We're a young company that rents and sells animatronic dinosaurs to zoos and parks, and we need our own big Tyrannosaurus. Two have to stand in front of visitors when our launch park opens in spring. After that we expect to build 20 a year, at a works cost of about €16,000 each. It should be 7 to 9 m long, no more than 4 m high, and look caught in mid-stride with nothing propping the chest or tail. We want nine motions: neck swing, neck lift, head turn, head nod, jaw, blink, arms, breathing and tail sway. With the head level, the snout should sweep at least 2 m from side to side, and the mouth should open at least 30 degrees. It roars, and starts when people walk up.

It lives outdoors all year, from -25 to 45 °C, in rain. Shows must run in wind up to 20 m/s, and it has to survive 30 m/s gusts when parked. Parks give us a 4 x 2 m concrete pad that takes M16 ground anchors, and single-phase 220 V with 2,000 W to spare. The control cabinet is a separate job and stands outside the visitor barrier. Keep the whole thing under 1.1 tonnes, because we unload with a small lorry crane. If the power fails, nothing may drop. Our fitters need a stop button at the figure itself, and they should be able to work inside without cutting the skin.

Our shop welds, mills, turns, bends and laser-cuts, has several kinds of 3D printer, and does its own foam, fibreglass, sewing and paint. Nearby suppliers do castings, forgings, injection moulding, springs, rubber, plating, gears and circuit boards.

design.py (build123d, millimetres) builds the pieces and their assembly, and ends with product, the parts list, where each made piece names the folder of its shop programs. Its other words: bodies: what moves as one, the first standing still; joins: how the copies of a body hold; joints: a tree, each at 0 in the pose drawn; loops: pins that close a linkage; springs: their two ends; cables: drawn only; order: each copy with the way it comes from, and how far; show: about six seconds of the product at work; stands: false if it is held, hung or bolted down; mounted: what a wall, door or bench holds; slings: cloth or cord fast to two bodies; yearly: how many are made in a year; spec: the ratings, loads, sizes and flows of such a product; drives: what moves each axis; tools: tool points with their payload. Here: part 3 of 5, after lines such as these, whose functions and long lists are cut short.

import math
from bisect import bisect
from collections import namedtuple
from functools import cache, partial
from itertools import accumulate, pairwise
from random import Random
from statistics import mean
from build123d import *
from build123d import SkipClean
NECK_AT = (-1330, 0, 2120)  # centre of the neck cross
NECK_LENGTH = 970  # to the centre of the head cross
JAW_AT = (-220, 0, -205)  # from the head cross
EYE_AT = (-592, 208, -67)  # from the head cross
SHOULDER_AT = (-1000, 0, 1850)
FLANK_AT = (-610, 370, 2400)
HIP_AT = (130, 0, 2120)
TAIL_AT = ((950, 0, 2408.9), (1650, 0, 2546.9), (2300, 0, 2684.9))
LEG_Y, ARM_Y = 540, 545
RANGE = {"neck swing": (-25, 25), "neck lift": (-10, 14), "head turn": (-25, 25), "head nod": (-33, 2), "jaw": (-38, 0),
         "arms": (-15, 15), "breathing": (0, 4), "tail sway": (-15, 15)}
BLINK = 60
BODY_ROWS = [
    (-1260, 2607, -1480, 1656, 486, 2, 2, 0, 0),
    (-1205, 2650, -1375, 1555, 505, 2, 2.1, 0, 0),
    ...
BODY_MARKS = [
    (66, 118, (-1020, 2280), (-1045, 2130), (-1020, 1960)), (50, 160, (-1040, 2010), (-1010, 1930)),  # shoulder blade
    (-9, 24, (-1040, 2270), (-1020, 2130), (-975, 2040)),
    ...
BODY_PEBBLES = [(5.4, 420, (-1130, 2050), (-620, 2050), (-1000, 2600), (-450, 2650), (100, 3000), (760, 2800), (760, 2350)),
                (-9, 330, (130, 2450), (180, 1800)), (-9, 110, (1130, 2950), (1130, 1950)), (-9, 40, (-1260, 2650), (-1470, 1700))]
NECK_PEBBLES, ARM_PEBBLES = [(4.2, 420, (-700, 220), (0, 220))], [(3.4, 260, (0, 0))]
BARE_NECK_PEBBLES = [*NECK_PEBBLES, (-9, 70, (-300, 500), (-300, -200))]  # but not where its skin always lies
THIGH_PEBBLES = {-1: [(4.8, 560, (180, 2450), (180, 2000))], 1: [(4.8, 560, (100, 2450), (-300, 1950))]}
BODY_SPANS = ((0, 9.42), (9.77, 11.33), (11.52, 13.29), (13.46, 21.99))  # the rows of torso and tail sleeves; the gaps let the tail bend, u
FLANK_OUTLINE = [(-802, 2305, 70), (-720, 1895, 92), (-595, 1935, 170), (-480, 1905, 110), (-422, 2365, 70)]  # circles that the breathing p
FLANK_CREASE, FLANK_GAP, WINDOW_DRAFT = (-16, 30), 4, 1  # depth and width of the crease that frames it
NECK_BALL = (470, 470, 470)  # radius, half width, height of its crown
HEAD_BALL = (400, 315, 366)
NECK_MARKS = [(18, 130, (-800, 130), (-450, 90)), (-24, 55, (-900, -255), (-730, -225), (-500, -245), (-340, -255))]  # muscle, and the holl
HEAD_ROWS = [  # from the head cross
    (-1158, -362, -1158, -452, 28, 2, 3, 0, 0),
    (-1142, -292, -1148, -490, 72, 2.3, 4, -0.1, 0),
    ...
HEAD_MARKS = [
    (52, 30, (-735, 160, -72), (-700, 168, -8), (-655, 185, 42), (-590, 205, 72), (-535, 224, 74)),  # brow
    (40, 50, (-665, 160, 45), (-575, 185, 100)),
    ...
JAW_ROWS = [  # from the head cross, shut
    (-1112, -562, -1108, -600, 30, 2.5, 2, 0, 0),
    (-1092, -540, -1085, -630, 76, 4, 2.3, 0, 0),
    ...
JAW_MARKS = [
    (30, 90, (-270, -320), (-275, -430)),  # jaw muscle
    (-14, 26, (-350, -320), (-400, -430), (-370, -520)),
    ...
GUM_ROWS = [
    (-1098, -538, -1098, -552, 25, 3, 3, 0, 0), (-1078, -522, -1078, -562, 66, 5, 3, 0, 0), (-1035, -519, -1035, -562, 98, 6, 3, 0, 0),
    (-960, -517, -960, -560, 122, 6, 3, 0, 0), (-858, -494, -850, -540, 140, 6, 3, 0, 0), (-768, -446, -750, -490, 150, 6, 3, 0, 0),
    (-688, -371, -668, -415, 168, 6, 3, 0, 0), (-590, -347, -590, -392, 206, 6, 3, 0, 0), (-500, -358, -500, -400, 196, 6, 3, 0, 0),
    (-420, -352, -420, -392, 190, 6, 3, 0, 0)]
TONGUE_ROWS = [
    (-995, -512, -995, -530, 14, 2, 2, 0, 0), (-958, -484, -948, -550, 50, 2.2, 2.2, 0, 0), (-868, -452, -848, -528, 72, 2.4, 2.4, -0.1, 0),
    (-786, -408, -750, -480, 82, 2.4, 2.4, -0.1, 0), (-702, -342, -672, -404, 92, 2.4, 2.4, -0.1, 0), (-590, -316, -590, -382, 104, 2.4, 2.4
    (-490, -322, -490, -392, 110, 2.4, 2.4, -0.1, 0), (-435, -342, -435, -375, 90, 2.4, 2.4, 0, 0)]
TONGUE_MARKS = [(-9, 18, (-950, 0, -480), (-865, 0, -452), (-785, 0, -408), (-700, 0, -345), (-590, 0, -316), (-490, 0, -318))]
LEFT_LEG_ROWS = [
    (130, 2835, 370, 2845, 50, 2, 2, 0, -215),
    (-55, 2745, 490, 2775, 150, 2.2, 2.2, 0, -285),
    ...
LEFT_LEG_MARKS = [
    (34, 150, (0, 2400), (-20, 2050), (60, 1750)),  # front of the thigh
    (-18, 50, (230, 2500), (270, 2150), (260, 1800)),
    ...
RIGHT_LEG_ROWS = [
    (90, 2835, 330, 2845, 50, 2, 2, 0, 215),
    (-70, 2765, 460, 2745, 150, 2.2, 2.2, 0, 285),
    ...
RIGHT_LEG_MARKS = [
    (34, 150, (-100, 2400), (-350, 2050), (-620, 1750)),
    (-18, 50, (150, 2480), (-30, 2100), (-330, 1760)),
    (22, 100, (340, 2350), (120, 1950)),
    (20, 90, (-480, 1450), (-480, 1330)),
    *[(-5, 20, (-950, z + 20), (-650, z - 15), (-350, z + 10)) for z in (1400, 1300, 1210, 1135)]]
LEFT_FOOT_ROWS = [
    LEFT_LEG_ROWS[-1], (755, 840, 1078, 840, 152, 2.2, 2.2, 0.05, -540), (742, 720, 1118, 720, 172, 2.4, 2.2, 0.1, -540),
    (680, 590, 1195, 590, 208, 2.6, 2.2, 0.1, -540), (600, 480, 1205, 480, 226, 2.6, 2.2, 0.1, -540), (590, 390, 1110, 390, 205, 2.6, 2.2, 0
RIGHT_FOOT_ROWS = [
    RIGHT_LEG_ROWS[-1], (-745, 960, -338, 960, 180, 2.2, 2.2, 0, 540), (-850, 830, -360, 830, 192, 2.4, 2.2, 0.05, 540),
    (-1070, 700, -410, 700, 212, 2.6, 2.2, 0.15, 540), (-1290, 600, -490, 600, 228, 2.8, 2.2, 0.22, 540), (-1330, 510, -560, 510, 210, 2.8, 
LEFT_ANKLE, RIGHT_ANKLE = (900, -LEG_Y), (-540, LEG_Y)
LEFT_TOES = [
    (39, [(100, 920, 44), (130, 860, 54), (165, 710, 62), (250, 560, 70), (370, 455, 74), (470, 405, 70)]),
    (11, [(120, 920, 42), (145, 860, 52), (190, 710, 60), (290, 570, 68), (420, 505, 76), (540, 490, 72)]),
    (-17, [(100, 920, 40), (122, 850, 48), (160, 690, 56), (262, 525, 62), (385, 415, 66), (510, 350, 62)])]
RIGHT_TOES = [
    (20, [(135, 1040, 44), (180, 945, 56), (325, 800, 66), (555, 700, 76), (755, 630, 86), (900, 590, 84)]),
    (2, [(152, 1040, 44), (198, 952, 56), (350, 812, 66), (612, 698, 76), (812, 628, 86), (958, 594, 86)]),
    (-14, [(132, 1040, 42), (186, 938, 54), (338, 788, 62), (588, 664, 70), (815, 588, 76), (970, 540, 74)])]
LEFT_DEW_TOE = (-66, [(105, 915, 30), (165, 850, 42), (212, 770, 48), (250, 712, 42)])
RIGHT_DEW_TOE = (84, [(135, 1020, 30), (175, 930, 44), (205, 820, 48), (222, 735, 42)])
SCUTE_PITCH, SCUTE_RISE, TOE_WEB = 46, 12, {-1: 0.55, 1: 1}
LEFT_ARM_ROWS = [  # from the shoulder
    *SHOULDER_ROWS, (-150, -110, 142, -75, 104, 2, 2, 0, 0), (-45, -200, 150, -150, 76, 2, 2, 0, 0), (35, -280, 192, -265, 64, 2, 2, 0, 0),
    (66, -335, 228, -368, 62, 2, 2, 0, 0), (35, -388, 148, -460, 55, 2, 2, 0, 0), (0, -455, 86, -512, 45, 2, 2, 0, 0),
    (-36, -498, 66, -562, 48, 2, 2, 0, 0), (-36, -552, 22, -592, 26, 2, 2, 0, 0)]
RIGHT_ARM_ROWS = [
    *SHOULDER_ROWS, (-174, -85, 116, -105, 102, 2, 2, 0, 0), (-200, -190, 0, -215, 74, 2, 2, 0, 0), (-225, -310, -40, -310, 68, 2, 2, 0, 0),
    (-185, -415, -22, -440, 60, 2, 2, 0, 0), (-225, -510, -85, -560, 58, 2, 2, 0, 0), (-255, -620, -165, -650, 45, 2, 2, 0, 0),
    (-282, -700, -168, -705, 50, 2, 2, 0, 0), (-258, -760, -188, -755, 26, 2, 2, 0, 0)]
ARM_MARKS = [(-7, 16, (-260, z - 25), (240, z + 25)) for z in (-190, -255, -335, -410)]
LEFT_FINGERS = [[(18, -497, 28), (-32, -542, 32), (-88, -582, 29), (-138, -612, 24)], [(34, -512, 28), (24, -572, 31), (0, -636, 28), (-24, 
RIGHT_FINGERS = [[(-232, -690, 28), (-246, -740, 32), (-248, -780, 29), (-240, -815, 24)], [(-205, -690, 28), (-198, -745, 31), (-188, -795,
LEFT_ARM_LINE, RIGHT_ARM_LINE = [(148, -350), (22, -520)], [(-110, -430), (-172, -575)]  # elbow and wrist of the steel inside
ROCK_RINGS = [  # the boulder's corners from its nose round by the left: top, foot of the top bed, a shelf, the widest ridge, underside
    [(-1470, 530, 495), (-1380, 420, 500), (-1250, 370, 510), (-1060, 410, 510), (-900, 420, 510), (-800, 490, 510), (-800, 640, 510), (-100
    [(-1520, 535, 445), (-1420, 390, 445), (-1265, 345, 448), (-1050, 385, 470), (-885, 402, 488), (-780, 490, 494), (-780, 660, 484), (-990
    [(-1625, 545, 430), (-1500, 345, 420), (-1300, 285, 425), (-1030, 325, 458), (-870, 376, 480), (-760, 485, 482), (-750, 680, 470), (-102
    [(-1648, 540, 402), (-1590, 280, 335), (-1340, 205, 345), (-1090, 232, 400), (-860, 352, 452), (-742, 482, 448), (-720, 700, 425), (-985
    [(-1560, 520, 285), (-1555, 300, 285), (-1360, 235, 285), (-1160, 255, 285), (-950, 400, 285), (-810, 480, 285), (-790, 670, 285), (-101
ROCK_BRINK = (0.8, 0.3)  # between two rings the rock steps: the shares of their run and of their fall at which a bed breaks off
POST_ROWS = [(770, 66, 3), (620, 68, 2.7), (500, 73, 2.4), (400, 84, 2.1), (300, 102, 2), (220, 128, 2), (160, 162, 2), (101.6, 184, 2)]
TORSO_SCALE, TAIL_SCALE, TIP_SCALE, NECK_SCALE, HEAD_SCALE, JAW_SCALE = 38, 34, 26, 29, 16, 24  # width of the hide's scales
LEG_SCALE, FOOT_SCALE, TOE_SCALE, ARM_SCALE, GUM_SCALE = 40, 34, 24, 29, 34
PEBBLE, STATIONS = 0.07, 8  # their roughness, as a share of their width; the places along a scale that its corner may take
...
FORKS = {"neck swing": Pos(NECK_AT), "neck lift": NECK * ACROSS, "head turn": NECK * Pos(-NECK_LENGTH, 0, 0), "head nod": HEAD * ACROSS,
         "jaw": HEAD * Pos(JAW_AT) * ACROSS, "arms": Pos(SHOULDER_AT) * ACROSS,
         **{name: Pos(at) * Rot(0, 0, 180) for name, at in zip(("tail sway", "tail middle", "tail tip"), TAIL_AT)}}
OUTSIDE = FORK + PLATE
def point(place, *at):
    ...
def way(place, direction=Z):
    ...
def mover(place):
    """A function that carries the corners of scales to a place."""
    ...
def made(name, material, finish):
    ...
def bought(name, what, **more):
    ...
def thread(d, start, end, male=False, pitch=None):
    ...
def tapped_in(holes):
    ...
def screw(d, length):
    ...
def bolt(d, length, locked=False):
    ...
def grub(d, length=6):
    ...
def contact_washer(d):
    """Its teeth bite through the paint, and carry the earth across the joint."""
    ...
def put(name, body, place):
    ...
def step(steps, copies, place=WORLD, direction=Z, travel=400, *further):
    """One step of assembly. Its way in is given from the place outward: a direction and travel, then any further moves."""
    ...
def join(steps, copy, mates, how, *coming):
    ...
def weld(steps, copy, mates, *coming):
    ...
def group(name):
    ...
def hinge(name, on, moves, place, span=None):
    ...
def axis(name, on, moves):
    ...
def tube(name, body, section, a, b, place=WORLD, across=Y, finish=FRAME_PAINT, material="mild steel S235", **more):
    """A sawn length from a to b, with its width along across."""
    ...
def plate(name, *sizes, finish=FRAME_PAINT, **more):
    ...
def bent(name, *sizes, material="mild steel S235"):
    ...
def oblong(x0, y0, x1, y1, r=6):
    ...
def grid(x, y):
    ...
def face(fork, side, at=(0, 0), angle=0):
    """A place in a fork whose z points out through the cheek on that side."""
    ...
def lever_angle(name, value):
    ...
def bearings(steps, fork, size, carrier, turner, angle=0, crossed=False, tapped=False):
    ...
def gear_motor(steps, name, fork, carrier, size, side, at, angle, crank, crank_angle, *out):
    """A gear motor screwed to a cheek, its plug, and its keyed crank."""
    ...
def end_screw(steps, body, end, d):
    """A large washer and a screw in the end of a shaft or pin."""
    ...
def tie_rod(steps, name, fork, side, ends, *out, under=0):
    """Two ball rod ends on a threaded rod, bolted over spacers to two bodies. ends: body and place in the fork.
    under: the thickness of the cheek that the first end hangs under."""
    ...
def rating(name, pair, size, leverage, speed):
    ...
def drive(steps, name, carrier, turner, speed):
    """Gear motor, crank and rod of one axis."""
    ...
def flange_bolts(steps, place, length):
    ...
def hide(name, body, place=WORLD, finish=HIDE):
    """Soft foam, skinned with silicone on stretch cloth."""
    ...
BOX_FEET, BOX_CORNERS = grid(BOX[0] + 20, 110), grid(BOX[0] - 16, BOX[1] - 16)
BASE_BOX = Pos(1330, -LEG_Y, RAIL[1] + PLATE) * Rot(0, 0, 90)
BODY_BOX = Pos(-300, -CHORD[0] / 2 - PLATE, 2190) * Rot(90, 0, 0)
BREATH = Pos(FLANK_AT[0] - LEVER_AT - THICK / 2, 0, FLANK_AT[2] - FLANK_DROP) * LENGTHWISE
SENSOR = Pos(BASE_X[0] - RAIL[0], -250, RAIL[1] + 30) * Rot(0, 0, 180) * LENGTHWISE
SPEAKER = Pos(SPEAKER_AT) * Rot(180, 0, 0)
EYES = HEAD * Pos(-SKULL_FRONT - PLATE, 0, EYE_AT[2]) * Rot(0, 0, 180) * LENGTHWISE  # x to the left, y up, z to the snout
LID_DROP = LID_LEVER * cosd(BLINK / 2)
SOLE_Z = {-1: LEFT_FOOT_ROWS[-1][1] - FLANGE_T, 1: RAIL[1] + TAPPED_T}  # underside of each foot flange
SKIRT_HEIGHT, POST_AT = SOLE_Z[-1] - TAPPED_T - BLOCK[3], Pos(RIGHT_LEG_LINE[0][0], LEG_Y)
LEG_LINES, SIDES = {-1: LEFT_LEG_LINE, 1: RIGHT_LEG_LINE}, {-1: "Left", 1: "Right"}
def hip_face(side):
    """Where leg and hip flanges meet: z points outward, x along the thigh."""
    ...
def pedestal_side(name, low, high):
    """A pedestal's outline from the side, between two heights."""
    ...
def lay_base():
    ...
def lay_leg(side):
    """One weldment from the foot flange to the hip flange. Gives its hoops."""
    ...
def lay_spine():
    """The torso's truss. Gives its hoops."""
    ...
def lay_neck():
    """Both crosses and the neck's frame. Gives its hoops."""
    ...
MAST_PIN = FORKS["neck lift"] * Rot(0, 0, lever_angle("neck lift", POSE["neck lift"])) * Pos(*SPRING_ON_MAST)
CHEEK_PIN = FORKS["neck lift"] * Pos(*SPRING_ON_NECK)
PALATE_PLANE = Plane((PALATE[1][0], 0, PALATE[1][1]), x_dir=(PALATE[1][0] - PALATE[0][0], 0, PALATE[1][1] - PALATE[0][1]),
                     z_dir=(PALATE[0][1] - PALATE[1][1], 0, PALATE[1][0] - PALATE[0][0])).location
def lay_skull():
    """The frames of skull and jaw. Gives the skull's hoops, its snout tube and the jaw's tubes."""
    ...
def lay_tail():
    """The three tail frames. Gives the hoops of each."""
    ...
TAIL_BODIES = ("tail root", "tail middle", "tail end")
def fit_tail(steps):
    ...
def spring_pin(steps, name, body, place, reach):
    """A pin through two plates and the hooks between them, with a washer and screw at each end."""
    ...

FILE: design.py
def springs(steps):
    """Two extension springs from a pin in the masts to a pin in the neck's cheeks. The spacers keep the hooks in line."""
    sizes = SPRINGS["Neck spring"]
    for lane in (SPRING_Y, -SPRING_Y):
        a, b = point(MAST_PIN, 0, 0, lane), point(CHEEK_PIN, 0, 0, lane)
        line, behind = Vector(b) - Vector(a), (SPRING_PIN_D + sizes["wire"]) / 2
        hook = Plane(a, x_dir=line.cross(Vector(way(MAST_PIN))), z_dir=line).location * Pos(0, 0, -behind)
        sizes["fitted_length"] = round(line.length + 2 * behind, 2)
        HOOKED.append({"copy": step(steps, put(made("Neck spring", "spring steel", "black paint"), "neck", hook), hook, -X), "from": ["neck cross", a], "to": ["neck", b]})
    for z in HOOK_SPACERS_AT:
        step(steps, tube("Neck hook spacer", "neck cross", SPACER_TUBE, (0, 0, z), (0, 0, z + HOOK_SPACER), MAST_PIN, X, "zinc steel"), MAST_PIN, Y, 100)
    spring_pin(steps, "Lever spring pin", "neck cross", MAST_PIN, LEVER_AT + THICK)
    spring_pin(steps, "Cheek spring pin", "neck", CHEEK_PIN, OUTSIDE)  # goes in with the neck right up, where a strap draws each spring out with 410 N


def fit_neck_and_head(steps):
    """The neck is put on its cross first, and both go into the swing fork together."""
    bench = [{"put": ["@neck cross"]}]
    for name, on, moves, where, what, coming in (("neck swing", "frame", "neck cross", steps, "@neck on its cross", WORLD), ("neck lift", "neck cross", "neck", bench, "@neck", NECK),
                                                 ("head turn", "neck", "head cross", steps, "@head cross", NECK), ("head nod", "head cross", "head", steps, "@skull", HEAD)):
        axis(name, on, moves)
        carrier, turner = (moves, on) if name in RIDES_ALONG else (on, moves)
        step(where, what, coming, -X)
        bearings(where, FORKS[name], LEVERS[LINKAGES[name].lever][0], carrier, turner, crossed=name in RIDES_ALONG, tapped=name in THICK_FORKS)
        drive(where, name, carrier, turner, {"neck lift": 8, "head turn": 20}.get(name, 15))
    ORDER.append({"group": "neck on its cross", "steps": bench})
    axis("jaw", "head", "jaw")
    step(steps, "@jaw frame", HEAD, -Z)
    bearings(steps, FORKS["jaw"], "Small", "head", "jaw", 90)
    drive(steps, "jaw", "head", "jaw", 90)
    springs(steps)

def fit_eyes(steps):
    unit = "worm gear motor 24 V 60 rpm, 1 N m, 58 x 40, shaft 8 x 20 mm, with Hall encoder, EMC suppressed by chokes and capacitors"
    bought("Eyelid motor", unit, material="zinc", finish="zinc alloy", grams=390, threads=[thread(4, (*p, 0), (*p, -6)) for p in LID_MOTOR_HOLES])
    bought("Eyelid motor shaft", unit, material="steel", finish="steel", grams=19)
    seat, hub = (EYES * Pos(0, -LID_DROP) * Rot(0, 0, turn) for turn in (90, 90 - BLINK / 2))
    pair = [put("Eyelid motor", "head", seat * Pos(0, 0, -PLATE)), put("Eyelid motor shaft", "eyelid crank", hub * Pos(0, 0, -PLATE))]
    step(steps, pair, HEAD, X, 23, Z * -230)
    step(steps, [put(screw(4, 12), "head", seat * Pos(*p)) for p in LID_MOTOR_HOLES], hub, Z, 20)
    PLUGS["eyelids"] = ["head", point(seat, -100, 0, -PLATE - 16.5), way(seat, X)]
    middle = LID_CRANK_T / 2
    plate("Eyelid crank", LID_CRANK_T, [circle for s in (1, -1) for circle in ((0, 0, 11), (s * LID_LEVER, 0, 6))], finish="zinc steel", material="structural steel S355",
          drilled=[(0, 0, 8, "ream"), (LID_LEVER, 0, 4, "tap"), (-LID_LEVER, 0, 4, "tap")], edge_holes=[((0, 11, middle), (0, -1, 0), 4, 8, True)])
    bench, back = group("eyelid crank"), hub * Pos(0, 0, LID_HUB[1] - LID_CRANK_T)
    step(bench, put("Eyelid crank", "eyelid crank", back))
    step(bench, put(grub(4, 8), "eyelid crank", back * Pos(0, 11, middle) * Rot(-90, 0, 0)), hub, Y, 14)  # bears on the shaft's flat
    step(steps, "@eyelid crank", hub, Z, 20)
    hinge("eyelid crank", "head", "eyelid crank", hub)
    bought("Shoulder screw", "shoulder screw 5 x 6, M4, 12.9, with nylon patch", material="alloy steel 12.9", finish="blackened steel", grams=3.4, threads=[thread(4, (0, 0, -2), (0, 0, -8), True)])
    for side, name in SIDES.items():
        lid, link, socket = f"{name.lower()} eyelid", f"{name.lower()} eyelid link", EYES * Pos(-side * EYE_AT[1], 0)
        made(f"{name} eyelid", "PA12", "#8a5530 paint")
        bench = group(lid)
        insert(bench, lid, socket * Pos(*lid_pin(side), LID_HUB[0]) * Rot(180, 0, 0), step(bench, put(f"{name} eyelid", lid, socket)))
        eye = step(bench, put(made("Eye", "resin", "#f0a010 plastic"), "head", socket * Rot(0, 0, 90 + 90 * side)), EYES, -Y)
        step(steps, f"@{lid}", EYES, Z, 80)
        JOINS.append([eye, f"Eye pin-{1 + (side < 0)}", "glue"])
        hinge(lid if side > 0 else "eyelids", "head", lid, socket * Pos(0, 0, LID_HUB[1]) * Rot(180, 0, 0), [0, BLINK] if side < 0 else None)
        a, b = polar(-side * LID_LEVER, 90 - BLINK / 2, (0, -LID_DROP)), (lid_pin(side)[0] - side * EYE_AT[1], -LID_DROP)
        length = round(math.dist(a, b), 2)
        plate("Eyelid link", LID_LINK_T, [(0, 0, 7), (length, 0, 7)], drilled=[(x, 0, 5.1, "drill") for x in (0, length)], material="aluminium 5052-H32", finish="aluminium")
        step(steps, put("Eyelid link", link, face(EYES, 1, a, heading(a, b)) * Pos(0, 0, LID_HUB[1] + 0.6)), EYES, -Y, 35, X * (-side * 400))
        step(steps, [put("Shoulder screw", owner, EYES * Pos(*p, LID_HUB[1])) for owner, p in (("eyelid crank", a), (lid, b))], EYES, Z, 15, Y * -35, X * (-side * 400))
        hinge(link, "eyelid crank", link, EYES * Pos(*a, LID_HUB[1] + 3))
        LOOPS.append({"between": [link, lid], "at": point(EYES, *b, LID_HUB[1] + 3), "axis": way(EYES)})
    DRIVES.append({"joint": "eyelids", "by": pair, "rated": 1, "peak": 3, "speed": 300})


def insert(steps, body, mouth, into):
    join(steps, put(bought("Brass insert", "INSERT M4x8"), body, mouth), [into], "press", mouth, Z, 12)  # knurled, and melted in with a hot tip


def lid_pin(side):
    return polar(LID_LEVER, -90 - side * BLINK / 2)


STUB_FROM = OUTSIDE + BEARINGS["Small"].ring_to + 1  # the shoulder shaft's ends stand out of their bearings as keyed stubs
STUB_MIDDLE, STUB_R = STUB_FROM + ARM_STUB / 2, BEARINGS["Small"].bore / 2
STUB_HOLES = [((0, -STUB_R, side * STUB_MIDDLE), (0, 1, 0), *ARM_SCREW, True) for side in SIDES]
KEY_FLOOR = STUB_R - 3.5


def key_seat(side):
    return Plane((0, KEY_FLOOR, side * STUB_MIDDLE), x_dir=Z, z_dir=Y)


def fit_chest(steps):
    """Breathing and shoulder drives. Gives the tapes of each flank."""
    crank, tapes = CRANKS["Double crank"][2][0], {}
    pair = gear_motor(steps, "breathing", BREATH, "frame", "Small", 1, (0, 0), 180, "Double crank", 90)
    edge, seat = FLANK_BACK - TAPE[1] - RIB[0] - FLANK_AT[1], (0, 0, BUSH_SEAT, "ream")
    plate("Flank arm", THICK, [(0, 0, 26), (-4, -FLANK_DROP, 14), (edge - 10, -470, 10), (edge - 10, -50, 10)], drilled=[seat, (0, -FLANK_DROP, 12, "tap")])
    plate("Flank doubler", THICK, [(0, 0, 22), (4, -45, 10)], drilled=[seat])
    bought("Flank bush", "sintered bronze bush 20 x 26 x 25", material="sintered bronze SINT-A50, oil-soaked", finish="bronze", grams=36)
    bought("Flank tape", "self-adhesive hook and loop tape, 25 wide", material="PA6", finish="black plastic", grams=8)
    for side, name in SIDES.items():
        body, pivot = f"{name.lower()} flank", BREATH * Pos(side * FLANK_AT[1], FLANK_DROP, LEVER_AT)
        bench = group(body)
        arm = step(bench, put("Flank arm", body, pivot if side > 0 else pivot * Pos(0, 0, THICK) * Rot(0, 180, 0)))
        doubler = weld(bench, put("Flank doubler", body, pivot * Pos(0, 0, THICK)), [arm], pivot)
        y, tapes[side] = side * (FLANK_BACK - TAPE[1] - RIB[0] / 2), []
        for z in FLANK_RIBS_Z:
            rib = weld(bench, tube("Flank rib", body, RIB, *[(x, y, z) for x in FLANK_RIBS_X]), [arm], WORLD, Y * side)
            tape = put("Flank tape", body, Pos(sum(FLANK_RIBS_X) / 2, side * (FLANK_BACK - TAPE[1] / 2), z))
            tapes[side].append(join(bench, tape, [rib], "glue", WORLD, Y * side))  # its two halves part, and the flank peels off for service
        join(bench, put("Flank bush", body, pivot), [arm, doubler], "press", pivot, -Z)
        step(steps, f"@{body}", pivot, -Z, 40)
        end_screw(steps, "frame", pivot * Pos(0, 0, -END_PLAY) * Rot(180, 0, 0), FLANK_PIN_TAP[0])
        hinge("breathing" if side < 0 else body, "frame", body, pivot * Rot(90 - 90 * side, 0, 0), list(RANGE["breathing"]) if side < 0 else None)
        tie_rod(steps, body, BREATH, 1, [("breathing crank", (0, side * crank)), (body, (side * FLANK_AT[1], 0))])
    rating("breathing", pair, "Small", FLANK_DROP / crank, 3)
    bench, fork = group("shoulder shaft"), FORKS["arms"]
    shaft = step(bench, put(made("Shoulder shaft", "structural steel S355", FRAME_PAINT), "arms", fork))
    PIECES["Shoulder shaft"]["threads"] = tapped_in(STUB_HOLES)
    weld(bench, put("Small lever", "arms", fork * Rot(0, 0, lever_angle("arms", 0)) * Pos(0, 0, -LEVER_AT - THICK)), [shaft], fork, -Z)
    step(steps, "@shoulder shaft", WORLD, -X, 100)
    axis("arms", "frame", "arms")
    bearings(steps, fork, "Small", "frame", "arms")
    drive(steps, "arms", "frame", "arms", 20)
    bought("Arm key", "parallel key DIN 6885 A 6 x 6 x 32", material="steel C45", finish="bright steel", grams=9)
    for side in SIDES:
        join(steps, put("Arm key", "arms", fork * key_seat(side).location), [shaft], "glue", WORLD, Z, 20)  # with retaining compound
    return tapes


def earth_point(steps, place):
    """A lug between two toothed washers, on a spot that is masked from the paint and greased."""
    washer = CONTACT_WASHERS[6][2]
    bought("Earth lug", "crimp ring lug M6, 10 mm2", material="copper", finish="tin", grams=8)
    for name, z in ((contact_washer(6), 0), ("Earth lug", washer), (contact_washer(6), washer + 1), (bolt(6, 10), 2 * washer + 1)):
        step(steps, put(name, "frame", place * Pos(0, 0, z) * Rot(0, 0, 90)), place, Z, 20)


def fit_box(steps, name, place, outlets):
    """A junction box with its terminals and glands. Gives the steps that close it."""
    unit = f"IP66 ASA enclosure 240 x 160 x 90 with gasket and vent, drilled as {name.lower()}"
    wall = lambda x, z, s: ((x, s * BOX[1] / 2, z), (x, s * (BOX[1] / 2 - BOX_WALL), z))
    taps = [thread(d, *wall(x, z, s), pitch=1.5) for x, z, s, d, _ in outlets] + [thread(4, (*p, BOX[2]), (*p, BOX[2] - 12)) for p in BOX_CORNERS]
    taps += [thread(3, (*p, BOARD_AT[2]), (*p, 2)) for p in BOX_BOSSES]
    bought(name, unit, material="ASA", finish="#8d9296 plastic", grams=480, threads=taps)
    step(steps, put(name, "frame", place), place, Z, 100)
    step(steps, [put(screw(4, 10), "frame", place * Pos(*p, BOX_WALL)) for p in BOX_FEET], place, Z, 100)
    bought("Terminal row", "plug-in terminal row, 4 decks of 32 keyed poles, 400 V 16 A", material="PA6 V0", finish="#3f9a55 plastic", grams=520)
    step(steps, put("Terminal row", "frame", place * Pos(0, TERMINAL_Y, BOARD_AT[2])), place, Z, 100)
    step(steps, [put(screw(3, 10), "frame", place * Pos(*p, BOARD_AT[2] + 3)) for p in BOX_BOSSES[4:]], place, Z, 100)
    for x, z, s, d, kind in outlets:
        fixing = thread(d, (0, 0, 0), (0, 0, -8), True, 1.5)
        if "socket" in kind:  # three sizes of shell, so that no plug fits another's socket
            bought(f"{kind} M{d}", f"keyed circular {kind.lower()} M{d}, IP67, {CONNECTORS[d]}", material="brass", finish="nickel", grams=3 * d,
                   threads=[fixing] + [thread(d, (0, 0, SOCKET_L), (0, 0, 6), True, 1.5)] * (kind == "Trunk socket"))
        else:
            bought(f"{kind} M{d}", f"nylon cable gland M{d} x 1.5, IP68", material="PA6", finish="black plastic", grams=2 * d - 20, threads=[fixing])
        mouth = place * Pos(x, s * BOX[1] / 2, z) * Rot(-90 * s, 0, 0)
        step(steps, put(f"{kind} M{d}", "frame", mouth), mouth, Z, 20)
    earth_point(steps, place * Pos(*EARTH_AT))
    closing = []
    step(closing, put(bought(f"{name} lid", f"lid of {unit}", material="ASA", finish="#8d9296 plastic", grams=170), "frame", place * Pos(0, 0, BOX[2])), place, Z, 60)
    step(closing, [put(screw(4, 12), "frame", place * Pos(*p, BOX[2] + BOX_WALL)) for p in BOX_CORNERS], place, Z, 30)
    return closing


BOX_BOSSES = [(x + BOARD_AT[0], y + BOARD_AT[1]) for x, y in grid(*BOARD_HOLES)] + [(s * TERMINAL_SCREWS / 2, TERMINAL_Y) for s in (-1, 1)]
# The cabinet's plugs go on the panel sockets of the base box, and the trunks' plugs on the body box.
SOCKETS = {side: [(x, z, side, d, kind) for (x, z), d in zip(TRUNK_GLANDS, CONNECTORS)] for side, kind in ((-1, "Panel socket"), (1, "Trunk socket"))}
BODY_OUTLETS = SOCKETS[1] + [(x, z, -1, 16, "Cable gland") for x, z in (EARTH_GLAND, *BRANCH_GLANDS)]
BASE_OUTLETS = SOCKETS[-1] + [(x, z, 1, 25, "Cable gland") for x, z in TRUNK_GLANDS] + [(*EARTH_GLAND, -1, 16, "Cable gland"), (*SENSOR_GLAND, 1, 16, "Cable gland")]


def fit_body_electrics(steps):
    closing = fit_box(steps, "Body junction box", BODY_BOX, BODY_OUTLETS)
    step(steps, put(made("Eyelid driver board", "FR4", "green"), "frame", BODY_BOX * Pos(BOARD_AT)), BODY_BOX, Z, 100)
    step(steps, [put(screw(3, 8), "frame", BODY_BOX * Pos(*p, BOARD_AT[2] + BOARD_T)) for p in BOX_BOSSES[:4]], BODY_BOX, Z, 100)
    steps += closing
    spots = grid(SPEAKER_PITCH, SPEAKER_PITCH)
    bought("Loudspeaker", "weatherproof 6.5 inch loudspeaker in its sealed box, IP66, 8 ohm, 80 W, from 70 Hz, 107 dB at 1 m", material="ABS", finish="black plastic",
           grams=2600, threads=[thread(6, (*p, 0), (*p, 12)) for p in spots])
    step(steps, put("Loudspeaker", "frame", SPEAKER), SPEAKER, Z, 60)
    patched = bought("Bolt M6x16, nylon patch", "ISO4017 M6x16")  # liquid thread lock would crack the box
    step(steps, [put(patched, "frame", SPEAKER * Pos(*p, -PLATE) * Rot(180, 0, 0)) for p in spots], SPEAKER, -Z, 25)


def plug_trunks(steps):
    """The trunks travel coiled on the base. On site their plugs are drawn up the left leg one after another, and coupled through the open flank."""
    for x, z, _, d, _ in reversed(SOCKETS[1]):
        bought(f"Trunk plug M{d}", f"keyed circular cable plug M{d}, IP67, {CONNECTORS[d]}", material="brass", finish="nickel", grams=5 * d,
               threads=[thread(d, (0, 0, 0), (0, 0, -COUPLING_L), pitch=1.5)])
        step(steps, put(f"Trunk plug M{d}", "frame", BODY_BOX * Pos(x, BOX[1] / 2 + SOCKET_L, z) * Rot(-90, 0, 0)), WORLD, Z, 60, X * (-190 - x), Z * -150, Y * -700)


def fit_base_electrics(steps):
    steps += fit_box(steps, "Base junction box", BASE_BOX, BASE_OUTLETS)
    earth_point(steps, BASE_BOX * Pos(*MAIN_EARTH_AT))  # takes the cabinet's own 10 mm2 earth conductor
    PIECES["Base junction box lid"]["threads"] = [thread(22, (*STOP_AT, 0), (*STOP_AT, BOX_WALL), pitch=1.5)]
    bought("Emergency stop button", "emergency stop button 22 mm, 40 mm head, twist release, 2 NC", material="PA6", finish="red plastic", grams=60,
           threads=[thread(22, (0, 0, 0), (0, 0, -13), True, 1.5)])
    step(steps, put("Emergency stop button", "frame", BASE_BOX * Pos(*STOP_AT, BOX[2] + BOX_WALL)), BASE_BOX, Z, 60)
    bought("Grommet", "rubber grommet for a 25 mm hole in a 5 mm wall, bore 19", material="rubber EPDM", finish="black rubber", grams=4)
    for y, z in TRUNK_GLANDS:
        mouth = Pos(LEFT_LEG_LINE[0][0] + BLOCK_TUBE[1] / 2, y - LEG_Y, RAIL[1] + PLATE + z) * LENGTHWISE
        step(steps, put("Grommet", "frame", mouth), mouth, Z, 20)
    bought("Visitor sensor", "infrared presence sensor M18, 24 V, PNP, IP67", material="brass", finish="nickel", grams=60, threads=[thread(18, (0, 0, 0), (0, 0, -40), True, 1)])
    step(steps, put("Visitor sensor", "frame", SENSOR * Pos(0, 0, PLATE)), SENSOR, Z, 60)
    bought("Sensor nut", "sensor nut M18 x 1", material="brass", finish="nickel", grams=8, threads=[thread(18, (0, 0, 0), (0, 0, 4), pitch=1)])
    step(steps, put("Sensor nut", "frame", SENSOR * Pos(0, 0, -4)), SENSOR, -Z, 50)


def claw(steps, name, body, tip, into):
    d, out, depth = CLAW_RODS[CLAWS[name][2]]
    rod = join(steps, tube(CLAWS[name][2], body, (d,), (0, 0, -depth), (0, 0, out), tip, X, "zinc steel"), [into], "glue", tip, Z, depth + 5)
    join(steps, put(made(name, "ASA", "#2a2428 plastic"), body, tip), [rod, into], "glue", tip, Z, out + 5)


def teeth(steps, planes, body, into):
    for name, plane in planes:
        tip = HEAD * plane.location
        join(steps, put(made(name, "resin", "#f1ece0 plastic"), body, tip), [into], "glue", tip, Z, 20)


def halves(steps, name, body, place, pairs):
    """A piece of hide in two halves, glued on its hoops and to each other."""
    left = join(steps, hide(f"Left {name}", body, place), [p[0] for p in pairs], "glue", place, -Y, 800)
    return left, join(steps, hide(f"Right {name}", body, place), [p[1] for p in pairs] + [left], "glue", place, Y, 800)


ARMS = {-1: (LEFT_ARM_ROWS, LEFT_FINGERS, LEFT_ARM_LINE), 1: (RIGHT_ARM_ROWS, RIGHT_FINGERS, RIGHT_ARM_LINE)}
FEET = {-1: (LEFT_FOOT_ROWS, LEFT_ANKLE, [*LEFT_TOES, LEFT_DEW_TOE]), 1: (RIGHT_FOOT_ROWS, RIGHT_ANKLE, [*RIGHT_TOES, RIGHT_DEW_TOE])}
LEGS = {-1: (LEFT_LEG_ROWS, LEFT_LEG_MARKS), 1: (RIGHT_LEG_ROWS, RIGHT_LEG_MARKS)}


# A skin goes half round the x axis of its place: its side, the skin that closes the other half, the hide that it lies on, its reach along x,
# the width of its scales, how many times it is eased out of the hollows, how far it stands off, its own folds, and how fully the
# neck's folds hang in it: the right side is drawn taut, as the neck is swung to the left.
Skin = namedtuple("Skin", "place side mate over length scale ease lift folds hang", defaults=((), 1))
TORSO_RIM = Pos(*mix((BODY_ROWS[0][0], NECK_SKIN_SEAM, BODY_ROWS[0][1]), (BODY_ROWS[0][2], NECK_SKIN_SEAM, BODY_ROWS[0][3]), 0.5)) * Rot(
    0, 90 - heading(BODY_ROWS[0][2:4], BODY_ROWS[0][:2]), 0)
COLLAR_AT = HEAD * Pos(0, 0, COLLAR_SEAM) * Rot(-90, 0, 0)
SKINS = {"Nape skin": Skin(COLLAR_AT, -1, "Throat skin", ("head", "jaw", "web", "neck"), COLLAR, NECK_SCALE, 6, 2, NAPE_FOLDS),
         "Throat skin": Skin(COLLAR_AT, 1, "Nape skin", ("head", "jaw", "web", "neck"), COLLAR, NECK_SCALE, 6, 7)}
for hand, word in SIDES.items():
    SKINS[f"{word} neck skin"] = Skin(TORSO_RIM, hand, f"{SIDES[-hand]} neck skin", ("neck", "torso"), NECK_SKIN, NECK_SCALE, 4, 5, hang=0.5 if hand > 0 else 1)
    for parts, ends, at in zip(pairwise(("torso", *TAIL_BODIES)), TAIL_SKINS, TAIL_AT):
        SKINS[f"{word} {parts[1]} skin"] = Skin(Pos(0, 0, at[2] + 50), hand, f"{SIDES[-hand]} {parts[1]} skin", parts, ends, TAIL_SCALE, 1, 3)


def web_land(side):
    """In the head: x runs along the land to the corner of the mouth, and y across it."""
    return Pos(WEB_LAND[0], side * WEB_LAND[1]) * Rot(0, 0, side * WEB_TURN)


def skin_over(steps, name, bodies, mates):
    """A skin, glued with silicone along its edges only. Between them it slides on the foam, and stretches or folds as the joint moves:
    by 90% at the neck's full swing, 140% at the throat and a quarter at the tail, of the 200% that the cloth bears."""
    place, side, *_ = SKINS[name]
    cloth = join(steps, put(made(name, "fabric", HIDE), bodies[0], place), mates, "glue", place, Y * side, 600)
    SLINGS.extend([cloth, bodies[0], other] for other in bodies[1:])
    return cloth


def sleeve(steps, name, bodies, *hides):
    left, right = zip(*hides)
    skin_over(steps, f"Right {name} skin", bodies, [*right, skin_over(steps, f"Left {name} skin", bodies, left)])


def dress_torso(steps, pairs):
    """Each half takes its gusset on the bench: a flat ring of stretch cloth, glued to the land behind the flank's window."""
    outside, inside = ([(x, z, r + grown) for x, z, r in FLANK_OUTLINE] for grown in FLANK_GUSSET)
    plate("Flank gusset", SKIN_T, outside, material="fabric", window=inside, finish=HIDE)
    torso = []
    for k, (side, name) in enumerate(SIDES.items()):
        bench = group(f"{name} torso")
        half = step(bench, hide(f"{name} torso hide", "frame"))
        join(bench, put("Flank gusset", "frame", Pos(0, side * FLANK_BACK + SKIN_T * (side < 0)) * Rot(90, 0, 0)), [half], "glue", WORLD, Y * -side, 500)
        JOINS.extend([half, mate, "glue"] for mate in [p[k] for p in pairs] + torso)
        step(steps, f"@{name} torso", WORLD, Y * side, 800)
        torso.append(half)
    return torso


def close_flank(steps, side, tapes):
    """The gusset's inner edge is glued to the back of the panel. It keeps the rain out of the crease, and stretches by a third as the flank swells."""
    body, gusset = f"{SIDES[side].lower()} flank", f"Flank gusset-{1 + (side > 0)}"
    join(steps, hide(f"{SIDES[side]} flank hide", body), [*tapes[side], gusset], "glue", WORLD, Y * side)
    SLINGS.append([gusset, "frame", body])


def dress_head(steps, pairs, snout, jaw_tubes):
    jaw = join(steps, hide("Jaw hide", "jaw", HEAD), jaw_tubes, "glue", HEAD, (-X - Z * 2).normalized(), 500)
    bench = group("mouth")
    gums = step(bench, hide("Gums and tongue", "jaw", HEAD, FLESH))
    teeth(bench, tooth_planes(GUM_ROWS, LOWER_TEETH, 1), "jaw", gums)
    step(steps, "@mouth", HEAD, Z, 25, Vector(way(PALATE_PLANE, X * -120)), Y * -600)
    JOINS.append([gums, jaw, "glue"])
    for k, (side, name) in enumerate(SIDES.items()):
        join(steps, hide(f"{name} palate", "head", HEAD, FLESH), [snout] + ["Left palate-1"] * k, "glue", HEAD, Y * side, 500)
        # A web is glued to the jaw below and high inside the cheek above, and stretches to twice its height as the mouth opens.
        web = join(steps, put(made(f"{name} cheek web", "fabric", FLESH), "jaw", HEAD * web_land(side)), [jaw], "glue", HEAD, Z, 70, Y * (side * 500))
        SLINGS.append([web, "jaw", "head"])
        bench = group(f"{name} head")
        half = step(bench, hide(f"{name} head hide", "head", HEAD))
        teeth(bench, tooth_planes(HEAD_ROWS, UPPER_TEETH, -1, [-side]), "head", half)
        JOINS.extend([half, mate, "glue"] for mate in [web, *[p[k] for p in pairs]] + ["Left head hide-1"] * k)
        step(steps, f"@{name} head", HEAD, Y * side, 500)


def fit_arms(steps, torso):
    """Each arm's socket slides on its keyed stub until the rod meets the shaft's end. The open flank shows it; one screw goes in through the hatch."""
    bore, size = SHOULDER_GAITER
    plate("Shoulder gaiter", SKIN_T, oblong(*[v * size / 2 for v in (-1, -1, 1, 1)], 50), [(0, 0, bore)], material="fabric", finish=HIDE)
    for side, name in SIDES.items():
        _, fingers, line = ARMS[side]
        y, bench = side * ARM_Y, group(f"{name} arm")
        bent(f"{name} arm rod", (ARM_ROD_D,), [(0, side * (STUB_FROM + ARM_STUB), 0), (0, y, 0), *[(x, y, z) for x, z in line]], ARM_BEND, material="structural steel S355")
        bone, arm = step(bench, put(f"{name} arm rod", "arms", Pos(SHOULDER_AT))), hide(f"{name} arm hide", "arms", Pos(SHOULDER_AT))
        mouth = Pos(SHOULDER_AT) * Plane((0, side * STUB_FROM, 0), x_dir=Z, z_dir=Y * side).location
        weld(bench, put(made("Arm socket", "structural steel S355", FRAME_PAINT), "arms", mouth), [bone], mouth, -Z, 40)
        join(bench, arm, [bone], "overmould", WORLD, Y * side, 600)  # foamed round the rod in its mould
        for finger in fingers:
            claw(bench, "Finger claw", "arms", Pos(SHOULDER_AT) * Pos(0, y, 0) * tip_plane(finger), arm)
        # A ring of stretch cloth seals the shoulder: its inner edge is glued to the arm, its outer edge to the floor of the socket.
        seat = Pos(SHOULDER_AT) * Plane((0, side * SHOULDER_FLOOR, 0), x_dir=Z, z_dir=Y * side).location
        gaiter = join(bench, put("Shoulder gaiter", "arms", seat), [arm], "glue", seat, -Z)
        JOINS.append([gaiter, torso[side > 0], "glue"])
        SLINGS.append([gaiter, "arms", "frame"])
        step(steps, f"@{name} arm", WORLD, Y * side, 700)
        step(steps, put(screw(ARM_SCREW[0], 16), "arms", mouth * Pos(1 - ARM_SOCKET[0] / 2, 0, ARM_STUB / 2) * Rot(0, -90, 0)), WORLD, -Z, 600)

def lay_out():
    """The body is built and dressed in the works; on site it is lowered between the legs."""
    lay_base()
    leg_hoops = {side: lay_leg(side) for side in SIDES}
    torso_hoops, neck_hoops, skull, tail_hoops = lay_spine(), lay_neck(), lay_skull(), lay_tail()
    body = [{"put": ["@spine"]}]
    tapes = fit_chest(body)
    fit_body_electrics(body)
    fit_neck_and_head(body)
    fit_eyes(body)
    fit_tail(body)
    hides = {"neck": halves(body, "neck hide", "neck", NECK, neck_hoops)}
    dress_head(body, *skull)
    for name, pairs in zip(TAIL_BODIES, tail_hoops):
        hides[name] = halves(body, f"{name} hide", name, WORLD, pairs)
    torso = hides["frame"] = dress_torso(body, torso_hoops)
    for on, name in (("frame", "neck"), *pairwise(("frame", *TAIL_BODIES))):
        sleeve(body, name, (name, on), hides[name], hides[on])
    skin_over(body, "Nape skin", ("head", "neck"), [*hides["neck"], "Left head hide-1", "Right head hide-1"])
    skin_over(body, "Throat skin", ("jaw", "neck"), [*hides["neck"], "Jaw hide-1"])  # its ends butt against the nape's
    fit_arms(body, torso)
    close_flank(body, 1, tapes)
    join(body, hide("Belly hatch", "frame"), torso, "snap", WORLD, -Z)  # a soft barbed plug, pulled out for service
    ORDER.extend([{"group": "body", "steps": body}, {"put": ["@base"]}])
    fit_base_electrics(ORDER)
    join(ORDER, hide("Rock", "frame", finish="#5b4038 silicone"), [f"{name} pedestal lid-1" for name in PEDESTALS], "glue")
    inner = {}
    for side, name in SIDES.items():  # the foot bolts are drawn tight last, once the body has set the legs' spread
        step(ORDER, f"@{name} leg")
        flange_bolts(ORDER, Pos(LEG_LINES[side][0][0], side * LEG_Y, SOLE_Z[side]), 30)
        inner[side] = join(ORDER, hide(f"{name} inner leg hide", "frame"), [pair[side < 0] for pair in leg_hoops[side][1:]], "glue", WORLD, -Y * side, 350)
    bought("Edge bush", "open nylon bush for 101.6 x 4 square tube", material="PA6", finish="black plastic", grams=22)
    mouth = hip_face(-1) * Pos(THIGH_OVER, 0, FLANGE_T + LEG[0] / 2) * Rot(0, 90, 0)
    join(ORDER, put("Edge bush", "frame", mouth), ["Left thigh tube-1"], "press", mouth, Z, 20)
    step(ORDER, "@body", WORLD, Z, 1200)
    plate("Hip shim", HIP_SHIM, oblong(-FLANGE / 2 + 2, -26, FLANGE / 2, 26), [(k * FLANGE_PITCH, 0, FLANGE_HOLE) for k in (-1, 0, 1)], finish="zinc steel")
    for side in SIDES:  # the shims are picked on site to fill what is left of the gap
        step(ORDER, [put("Hip shim", "frame", hip_face(side) * Pos(0, s * FLANGE_PITCH, -HIP_SHIM)) for s in (1, -1)], hip_face(side), X, 230)
        flange_bolts(ORDER, hip_face(side), 40)
    plug_trunks(ORDER)
    close_flank(ORDER, -1, tapes)
    post = ["Right foot post-1"]
    for place in (POST_AT, POST_AT * Rot(0, 0, 180)):
        post.append(join(ORDER, hide("Post sleeve", "frame", place, "#4a3028 silicone"), post, "glue", place, -Y, 300))
    for (side, name), half in zip(SIDES.items(), torso):
        _, ankle, toes = FEET[side]  # the foot opens at a slit in its heel to go round the post, and is glued shut
        foot = join(ORDER, hide(f"{name} foot hide", "frame"), [f"{name} foot post-1", inner[side]], "glue", WORLD, -X, 900)
        for kind, (turn, line) in zip([*["Long toe claw" if side > 0 else "Short toe claw"] * 3, "Dewclaw"], toes):
            claw(ORDER, kind, "frame", Pos(*ankle) * Rot(0, 0, turn) * tip_plane(toe_line(line)), foot)
        join(ORDER, hide(f"{name} outer leg hide", "frame"), [inner[side], foot, half, *[pair[side > 0] for pair in leg_hoops[side]]], "glue", WORLD, Y * side, 700)


lay_out()


# ---- Pieces of hide. Each has its sculpted outside and the rooms that are left in it.
UP = (Align.CENTER, Align.CENTER, Align.MIN)
DOWN = (Align.CENTER, Align.CENTER, Align.MAX)


def sockets(holes):
    """Drilled seats for teeth and claws, from (place, diameter, depth)."""
    return [place * Pos(0, 0, -depth) * Solid.make_cylinder(d / 2, depth + SEAT_OVER) for place, d, depth in holes]


def channel(line, reach, y, width):
    """The way for a tube along a line in x and z."""
    rows = round_rows([(x, z, reach) for x, z in line])
    return lozenge([r[:2] for r in rows] + [r[2:4] for r in reversed(rows)], width, y)


def tooth_holes(planes):
    return [(plane.location, *TOOTH_PEG) for _, plane in planes]


def upper_tooth_holes(side):
    return tooth_holes(tooth_planes(HEAD_ROWS, UPPER_TEETH, -1, [-side]))


def lower_tooth_holes():
    return tooth_holes(tooth_planes(GUM_ROWS, LOWER_TEETH, 1))


def body_marks():
    return [*BODY_MARKS, (*FLANK_CREASE, *flank_edge(), flank_edge()[0])]


def hoop_seats(name):
    """The grooves in a piece of hide that its hoops are bedded and glued in, 0.1 mm narrower than the rod."""
    mates = [mate.rpartition("-") for copy, mate, _ in JOINS if copy == f"{name}-1" and "hoop" in mate]
    return [PLACES[name][0].inverse() * PLACES[hoop][int(k) - 1] * bent_rod(BENT[hoop]._replace(section=(HOOP_D - 0.1,))) for hoop, _, k in mates]


@cache
def body_scales(k, side):
    """The torso, or one of the three sleeves of the tail."""
    return scales(BODY_ROWS, (TORSO_SCALE, TAIL_SCALE, TAIL_SCALE, TIP_SCALE)[k], side, body_marks(), BODY_SPANS[k], PEBBLE if k else PEBBLE / 4, crisp=k == 0)


@cache
def torso_outside():
    return closed(body_scales(0, -1), facets=[pebbles(BODY_PEBBLES)])


def hatch_prism():
    """The hatch's outline, with a barb at each end."""
    x, length, width, level, barb = HATCH
    end = [(length / 2, level - 180), (length / 2, level), (length / 2 + barb, level), (length / 2, level + 120)]
    return lozenge([(x + u, z) for u, z in end] + [(x - u, z) for u, z in reversed(end)], width)


def slot(x, width, length, low, high):
    return lozenge([(x - width / 2, low), (x + width / 2, low), (x + width / 2, high), (x - width / 2, high)], length)


def shoulder_port(less=0):
    return port((SHOULDER_AT[0] + SHOULDER_SOCKET[0], 0, SHOULDER_AT[2]), SHOULDER_SOCKET[1] - less)


def torso_hollow():
    return room([ring(row_at(BODY_ROWS, s), FOAM_WALL + 10) for s in (1.2, 2)] + [wall_ring(BODY_ROWS, x) for x in sorted((*TORSO_HOOPS, BACK_BOW_X, -700, 100, 640, 1130))])


def torso_rooms():
    """The hollow, with a flat land for the gusset; the neck's socket; and the openings in the belly."""
    land = FLANK_GUSSET[0] + 3
    hollow = fused(carved(torso_hollow(), prism(flank_edge(land + 3), -800, -FLANK_BACK)), prism(flank_edge(land), -FLANK_BACK, -200))
    slots = [slot(x, 6, 80, 1350, 1580) for x in DRAINS] + [slot(x, *SOUND_SLOTS[1:], 1350, 1580) for x in SOUND_SLOTS[0]]
    return [hollow, ball_room(NECK_AT, NECK_BALL, 8), hatch_prism(), *slots, *hoop_seats("Left torso hide")]


def torso_windows():
    """For the flank, the shoulder and the hip."""
    depth = 400
    flank = walled([[(x, 10 - FLANK_BACK - out, z) for x, z in flank_edge(out * sind(WINDOW_DRAFT))] for out in (0, depth)])
    return [flank, prism(shoulder_port(), -800, -SHOULDER_FLOOR), prism(port(SHOULDER_AT, SHOULDER_GAITER[0] / 2), -800, -200), prism(port(HIP_AT, HIP_HOLE), -800, -200)]


@cache
def make_left_torso_hide():
    return carved(torso_outside(), *torso_rooms(), *torso_windows())


@cache
def make_left_flank_hide():
    return common(torso_outside(), prism(flank_edge(-FLANK_GAP), -800, -FLANK_BACK))


def make_belly_hatch():
    half = carved(common(torso_outside(), hatch_prism()), torso_hollow())
    return fused(half, half.mirror(Plane.XZ))


def tail_outside(k):
    return closed(body_scales(k + 1, -1))


def tail_rooms(k):
    first, last = (row_at(BODY_ROWS, s)[0] for s in BODY_SPANS[k + 1])
    hollow = room([wall_ring(BODY_ROWS, x, RIM_WALL if x > last else FOAM_WALL) for x in (first - 20, *TAIL_HOOPS[k], min(last + 40, TAIL_SPAR_LINE[1][0]))])
    spar = [channel([*TAIL_SPAR_LINE[:-1], mix(*TAIL_SPAR_LINE[-2:], 1.05)], SPAR[1] / 2 + 3, 0, SPAR[0])] if k == 2 else []
    return [hollow, *spar, *hoop_seats(f"Left {TAIL_BODIES[k]} hide")]


@cache
def neck_scales(side):
    return scales(neck_rows(), NECK_SCALE, side, NECK_MARKS, pebble=PEBBLE / 4, crisp=True, folds=neck_folds(in_foam=True))


def neck_outside():
    return closed(neck_scales(-1), facets=[pebbles(BARE_NECK_PEBBLES)])


def neck_rooms():
    rows = neck_rows()
    rings = [ring(upright(rows, x), inset) for x, inset in ((-1290, 50), (-1200, 46), (-1080, 42))]
    rings += [wall_ring(rows, x, NECK_WALL) for x in (-NECK_LENGTH, *sorted(NECK_HOOPS))] + [ring(r, 36) for r in ball_rows(0, NECK_BALL, (0, 14, 27))]
    openings = [lozenge([(x - NECK_LENGTH, z) for x, z in outline], width) for outline, width in THROAT_OPENINGS]
    x, size = NECK_DRAIN
    return [room(rings), *openings, lozenge(RIM_NOTCH, 2 * NECK_BALL[1]), slot(x, size, size, -600, -300), *hoop_seats("Left neck hide")]


@cache
def make_left_neck_hide():
    return carved(neck_outside(), *neck_rooms())


@cache
def head_scales(side):
    return scales(HEAD_ROWS, HEAD_SCALE, side, HEAD_MARKS, crisp=True)


def head_outside():
    return closed(head_scales(-1), facets=[pebbled])


def head_rooms():
    (x, y, z), r = EYE_AT, EYE_R + LID_GAP + LID_WALL + 2.5
    orbit = room([ring(row, sides=12) for row in [*ball_rows(0, (r, r, r), range(-80, 1, 16)), *ball_rows(90, (r, r, r), [0])]])
    linkage = prism([(x + 25, z - 48), (-SKULL_FRONT + 10, z - 48), (-SKULL_FRONT + 10, z + 42), (x + 25, z + 42)], -y - 28, -100)
    folding = Pos(JAW_AT) * Rot(0, RANGE["jaw"][0], 0) * Pos(JAW_AT).inverse()  # room for the web to fold in, with the mouth open
    return [room([[*head_ring(*r), (r[0], 0, -700)] for r in HEAD_ROOM]), ball_room((0, 0, 0), HEAD_BALL, 12), Pos(x, -y, z) * Rot(0, 0, 90) * orbit, linkage, prism(*MOTOR_POCKET, -100),
            web_room(-1), folding * web_room(-1), *hoop_seats("Left head hide")]


@cache
def make_left_head_hide():
    return carved(head_outside(), *head_rooms(), *sockets(upper_tooth_holes(-1)))


@cache
def gums_outside():
    return sculpt(GUM_ROWS, GUM_SCALE, pebble=0)


def jaw_outside():
    return sculpt(JAW_ROWS, JAW_SCALE, marks=JAW_MARKS)


def jaw_rooms():
    pocket = room([[(x, 0, 0), (x, -width, 0), (x, -width, along(JAW_FLOOR, x) + 45), (x, -min(width, 185), along(JAW_FLOOR, x)), (x, 0, along(JAW_FLOOR, x))]
                   for x, width in JAW_ROOM])
    return [fused(pocket, web_room(-1), web_room(1)), ball_room((0, 0, 0), HEAD_BALL, 12), gums_outside()]


def jaw_drains():
    return [(Pos(x, 0, along(JAW_FLOOR, x)), JAW_DRAINS[1], 80) for x in JAW_DRAINS[0]]


def make_jaw_hide():
    return carved(jaw_outside(), *jaw_rooms(), *sockets(jaw_drains()))


def mouth_outside():
    return fused(gums_outside(), sculpt(TONGUE_ROWS, JAW_SCALE, marks=TONGUE_MARKS, pebble=0.02))


def make_gums_and_tongue():
    return carved(mouth_outside(), *sockets(lower_tooth_holes()))


def palate_courses(under):
    """The upper or the under face of the palate's left half: a ribbed vault, which curves down round the jaw's hinge as the throat,
    so that the root of the tongue follows it closely as the mouth opens."""
    pitch, height, last = PALATE_RIBS
    courses = []
    for k, x in enumerate([*range(PALATE_ROWS[0][0], last, pitch // 3), *[row[0] for row in PALATE_ROWS if row[0] > last]]):
        drop, width, vault = (along([(row[0], row[i]) for row in PALATE_ROWS], x) for i in (1, 2, 3))
        across = [(0, 0), *[(PALATE_FLAT + (width - PALATE_FLAT) * j / 4, j / 4) for j in range(5)]]
        rib = height * (k % 3 == 1 and x < last)
        courses.append([(x, -y, along(PALATE, x) - drop - vault * out ** 2 - under * (PALATE_T + rib * (0 < y and out < 1))) for y, out in across])
    return courses


@cache
def make_left_palate():
    upper, under = palate_courses(False), palate_courses(True)
    (x, half), vault = KEEL_SLOT, backed(upper, dict(zip(sum(upper, []), sum(under, []))).get, chequered(upper))
    return carved(vault, walled([[(x - lean, -half - lean, z), (0, -half - lean, z), (0, half, z), (x - lean, half, z)] for lean, z in ((0, -350), (7, -450))]))


def make_right_palate():
    return make_left_palate().mirror(Plane.XZ)


def web_line(s):
    """The front and rear end of a line across the web, on its land."""
    ends = [along([(k, row[i]) for k, row in enumerate(WEB_ROWS)], s) for i in range(4)]
    return [((x - WEB_LAND[0]) / cosd(WEB_TURN), z) for x, z in (ends[:2], ends[2:])]


def web_room(side):
    """The rebate in cheek and jaw, down to the land."""
    fronts, rears = zip(*[web_line(s) for s in (-0.1, *range(1, len(WEB_ROWS) - 1), len(WEB_ROWS) - 0.9)])
    return web_land(side) * prism([(x - 5, z) for x, z in fronts] + [(x + 5, z) for x, z in reversed(rears)], 0, -side * 110)


def web_pad(side):
    """The web's face toward the cheek. It is bedded in the land all round, and curves in from there in wrinkles that follow its front edge."""
    (count, depth), last, courses = WEB_WRINKLES, len(WEB_ROWS) - 1, []
    for s in (0, 0.03, *[0.35 + (last - 0.7) * k / 10 for k in range(11)], last - 0.03, last):
        front, rear = web_line(s)
        edge, hem = (v / math.dist(front, rear) for v in (2, WEB_HEM))
        belly = max(math.sin(math.pi * (s - 0.35) / (last - 0.7)), 0) ** 0.6 * min(1, math.dist(front, rear) / 300)
        shares = [hem + (1 - 2 * hem) * k / (2 * count) for k in range(2 * count + 1)]
        inward = [belly * (1 - hem - t) * (WEB_HOLLOW * min(1, 0.5 + 4 * t) + depth * (k % 2) / (1.1 - t)) for k, t in enumerate(shares)]
        line = [(0, -2 * SKIN_T), (edge, 0), *zip(shares, inward), (1 - edge, 0), (1, -2 * SKIN_T)]
        courses.append([(x, -side * (v if 0 < s < last else -2 * SKIN_T), z) for t, v in line for x, z in [mix(front, rear, t)]])
    return courses


@cache
def make_left_cheek_web():
    return common(cloth(web_pad(-1), 1, chequered(web_pad(-1))), prism(port((0, 0, 0), 1000), -WEB_BED, 100))


def make_right_cheek_web():
    return make_left_cheek_web().mirror(Plane.XZ)


@cache
def leg_outside(side):
    rows, marks = LEGS[side]
    return limb(rows, LEG_SCALE, marks, side, THIGH_PEBBLES[side])


@cache
def leg_rooms(side):
    """The hollow round the leg's frame; the seat on the torso, with room for the flank to breathe; and the room for the shoulder."""
    rows = LEGS[side][0]
    inside = [row_at(rows, 2.3), *rows[3:-1], tuple(v - 20 * (k in (1, 3)) for k, v in enumerate(rows[-1]))]
    leaning = lambda r, s, lean: (*r[:4], r[4] + s * side * lean, *r[5:8], r[8] - side * lean)  # at the hip it is widest where it opens
    hollow = closed(*[[ring(leaning(r, s, min(max(min(r[1], r[3]) - LEG_SPLIT + 90, 0), 80)), LEG_WALL, 6, s) for r in inside] for s in (-1, 1)])
    seat = closed(scales(BODY_ROWS, 2 * TORSO_SCALE, side, BODY_MARKS + [(45, 260, (-600, 2200), (-560, 1950))] * (side > 0), (2, 9), 0))
    hip = prism(port(HIP_AT, HIP_HOLE - 10), side * 200, side * (LEG_Y - 25))
    shoulder = [prism(shoulder_port(-6), 200, 800)] if side > 0 else []
    grooves = [groove for half in ("inner", "outer") for groove in hoop_seats(f"{SIDES[side]} {half} leg hide")]
    return [hollow, channel(LEG_LINES[side], LEG[1] / 2 + 16, side * LEG_Y, LEG[0] + 4), *grooves], [seat, hip], shoulder


def inner_leg_side(side):
    return prism([(-1500, 0), (1500, 0), (1500, LEG_SPLIT), (-1500, LEG_SPLIT)], 0, side * (LEG_Y - 1))


@cache
def leg_hide(side):
    return carved(leg_outside(side), *sum(leg_rooms(side), []))


def foot_outside(side):
    """Ankle and sole, four toes, the webs between the front three, and the root of the dew toe."""
    rows, ankle, toes = FEET[side]
    spines = [[(*polar(d, 180 + turn, ankle), z + 4) for d, z, _ in (*line[:4], mix(*line[3:5], TOE_WEB[side]))] for turn, line in toes[:3]]
    under = lambda p: (*p[:2], rows[-1][1] + 12)
    gaps = [[(a, mix(a, b, 0.9)) for a, b in zip(outer, spines[1])] for outer in spines[::2]]
    webs = [closed([[under(a), a, b, under(b)] for a, b in gap], [[under(a), under(b)] for a, b in gap]) for gap in gaps]
    turn, line = toes[3]
    root = Pos(*ankle) * Rot(0, 0, turn) * sculpt(round_rows([(35 - 0.9 * d, z - 18, r) for d, z, r in line], 4), TOE_SCALE, pebble=0.03)
    return fused(sculpt(rows, FOOT_SCALE), *webs, root,
                 *[Pos(*ankle) * Rot(0, 0, turn) * sculpt(round_rows(toe_line(line), 3), TOE_SCALE, pebble=0.03, scute=SCUTE_PITCH) for turn, line in toes])


def foot_rooms(side):
    """The way for the post and its sleeve, the hollow of the sole, a groove under each of the front three toes, and the slit in the heel."""
    (_, ankle, toes), x, half = FEET[side], LEG_LINES[side][0][0], LEG[0] / 2
    shaft = prism([(x - half, 200), (x + half, 200), (x + half, 1200), (x - half, 1200)], ankle[1] - half, ankle[1] + half)
    sole = Pos(0, ankle[1], 0) * room([[(front, 0, z), (front + 20, -0.65 * wide, z), (0.65 * front + 0.35 * rear, -wide, z), (rear - 35, -heel, z), (rear, -0.5 * heel, z), (rear, 0, z)]
                                       for z, front, rear, wide, heel in SOLE_ROOMS[side]])
    grooves = []
    for turn, line in toes[:3]:
        spine = [p[:2] for p in toe_line([*line[2:-1], mix(*line[-2:], 0.1)])]
        grooves.append(Pos(*ankle) * Rot(0, 0, turn) * prism([(spine[0][0], 210), *spine, (spine[-1][0], 210)], -TOE_GROOVE / 2, TOE_GROOVE / 2))
    slit = prism([(x, 200), (x + 400, 200), (x + 400, 1200), (x, 1200)], ankle[1] + HEEL_SLIT, ankle[1] + 2 * HEEL_SLIT)
    sleeve_room = [POST_AT * room(post_rings([(z + 1, r + 1, n) for z, r, n in POST_ROWS[:4]]))] if side > 0 else []
    return [shaft, sole, *grooves, slit, *sleeve_room]


def claw_holes(side):
    _, ankle, toes = FEET[side]
    return [(Pos(*ankle) * Rot(0, 0, turn) * tip_plane(toe_line(line)), claw_bore("Toe claw rod"), CLAW_RODS["Toe claw rod"][2]) for turn, line in toes]


def foot_hide(side):
    return carved(foot_outside(side), *foot_rooms(side), *sockets(claw_holes(side)))


@cache
def shoulder_cap():
    """The top of the left arm's muscle, which lies flush with the shoulder blade."""
    sector = [p for p in shoulder_port(SHOULDER_GAP) if SHOULDER_CAP[0] < heading(SHOULDER_AT[::2], p) < SHOULDER_CAP[1]]
    return Pos(SHOULDER_AT).inverse() * common(torso_outside(), prism([SHOULDER_AT[::2], *sector], -800, 10 - SHOULDER_FLOOR))


def arm_outside(side):
    """Arm and fingers. The round muscle of the shoulder turns in its socket."""
    rows, fingers, _ = ARMS[side]
    parts = [limb(rows, ARM_SCALE, ARM_MARKS, side, ARM_PEBBLES), *[sculpt(round_rows(f), 10, scute=28) for f in fingers]]
    whole = fused(*[Pos(0, side * ARM_Y, 0) * part for part in parts], shoulder_cap().mirror(Plane.XZ) if side > 0 else shoulder_cap())
    return carved(whole, prism(port((0, 0, 0), 1000), 0, side * (SHOULDER_FLOOR + SKIN_T)))


def finger_holes(side):
    return [(Pos(0, side * ARM_Y, 0) * tip_plane(finger), claw_bore("Finger claw rod"), CLAW_RODS["Finger claw rod"][2]) for finger in ARMS[side][1]]


def arm_core(side):
    return bent_rod(BENT[f"{SIDES[side]} arm rod"])


def arm_hide(side):
    return carved(arm_outside(side), arm_core(side), *sockets(finger_holes(side)))


def post_rings(rows):
    return [ring((-r, z, r, z, r, fullness, fullness, 0, 0), sides=16) for z, r, fullness in rows]


def post_outside():
    return closed(post_rings(POST_ROWS))


def post_rooms():
    """The sleeve is glued to the post's flats, and its hollow foot covers the flanges and their bolts."""
    half, cut = LEG[0] / 2, LEG[2]
    corners = [(-half, 0), (-half, cut - half), (cut - half, -half), (half - cut, -half), (half, cut - half), (half, 0)]
    return [room([[(*p, z) for p in corners] for z in (POST_ROWS[0][0] + 10, POST_HOLLOW[2][0] + 10)]), room(post_rings(POST_HOLLOW))]


def make_post_sleeve():
    return carved(post_outside(), *post_rooms())


def rock_rooms():
    """A hollow, and a pocket for each pedestal, on whose lid the rock is glued."""
    low, middle = ROCK_RINGS[-1][0][2] - 10, tuple(map(mean, zip(*ROCK_RINGS[-1])))
    rooms = [walled([[(*mix(middle, p, share)[:2], z) for p in ROCK_RINGS[-1]] for share, z in zip(ROCK_HOLLOW, (PEDESTAL_TOP - 4, low))])]
    for name, (*_, (near, far)) in PEDESTALS.items():
        *_, (rear, _), (front, _) = pedestal_side(name, low, PEDESTAL_TOP)
        rooms.append(walled([[(front - gap, near - gap, z), (rear + gap, near - gap, z), (rear + gap, far + gap, z), (front - gap, far + gap, z)]
                             for gap, z in ((1, PEDESTAL_TOP), (3, low))]))
    return rooms


def make_rock():
    (run, fall), rings = ROCK_BRINK, []
    *beds, ridge, underside = ROCK_RINGS
    for upper, lower in pairwise([*beds, [mix(a, b, 0.5) for a, b in zip(beds[-1], ridge)], ridge]):
        rings += [upper, [(*mix(a, b, run)[:2], mix(a, b, fall)[2]) for a, b in zip(upper, lower)]]
    return carved(stacked([*rings, ridge, underside]), *rock_rooms())


@cache
def hide_facets(part, side):
    """The triangles of one side of a piece of hide, as the figure stands."""
    if part == "web":
        place, courses = HEAD * web_land(side), web_pad(side)
    elif part == "head":
        place, courses = HEAD, head_scales(side)
    elif part == "jaw":
        place, courses = HEAD, scales(JAW_ROWS, JAW_SCALE, side, JAW_MARKS)
    elif part == "neck":
        place, courses = NECK, neck_scales(side)
    else:
        place, courses = WORLD, body_scales(("torso", *TAIL_BODIES).index(part), side)
    move, facets = mover(place), pebbled if part in ("head", "neck", "torso") else stitch
    return list(facets([[*map(move, course)] for course in courses]))
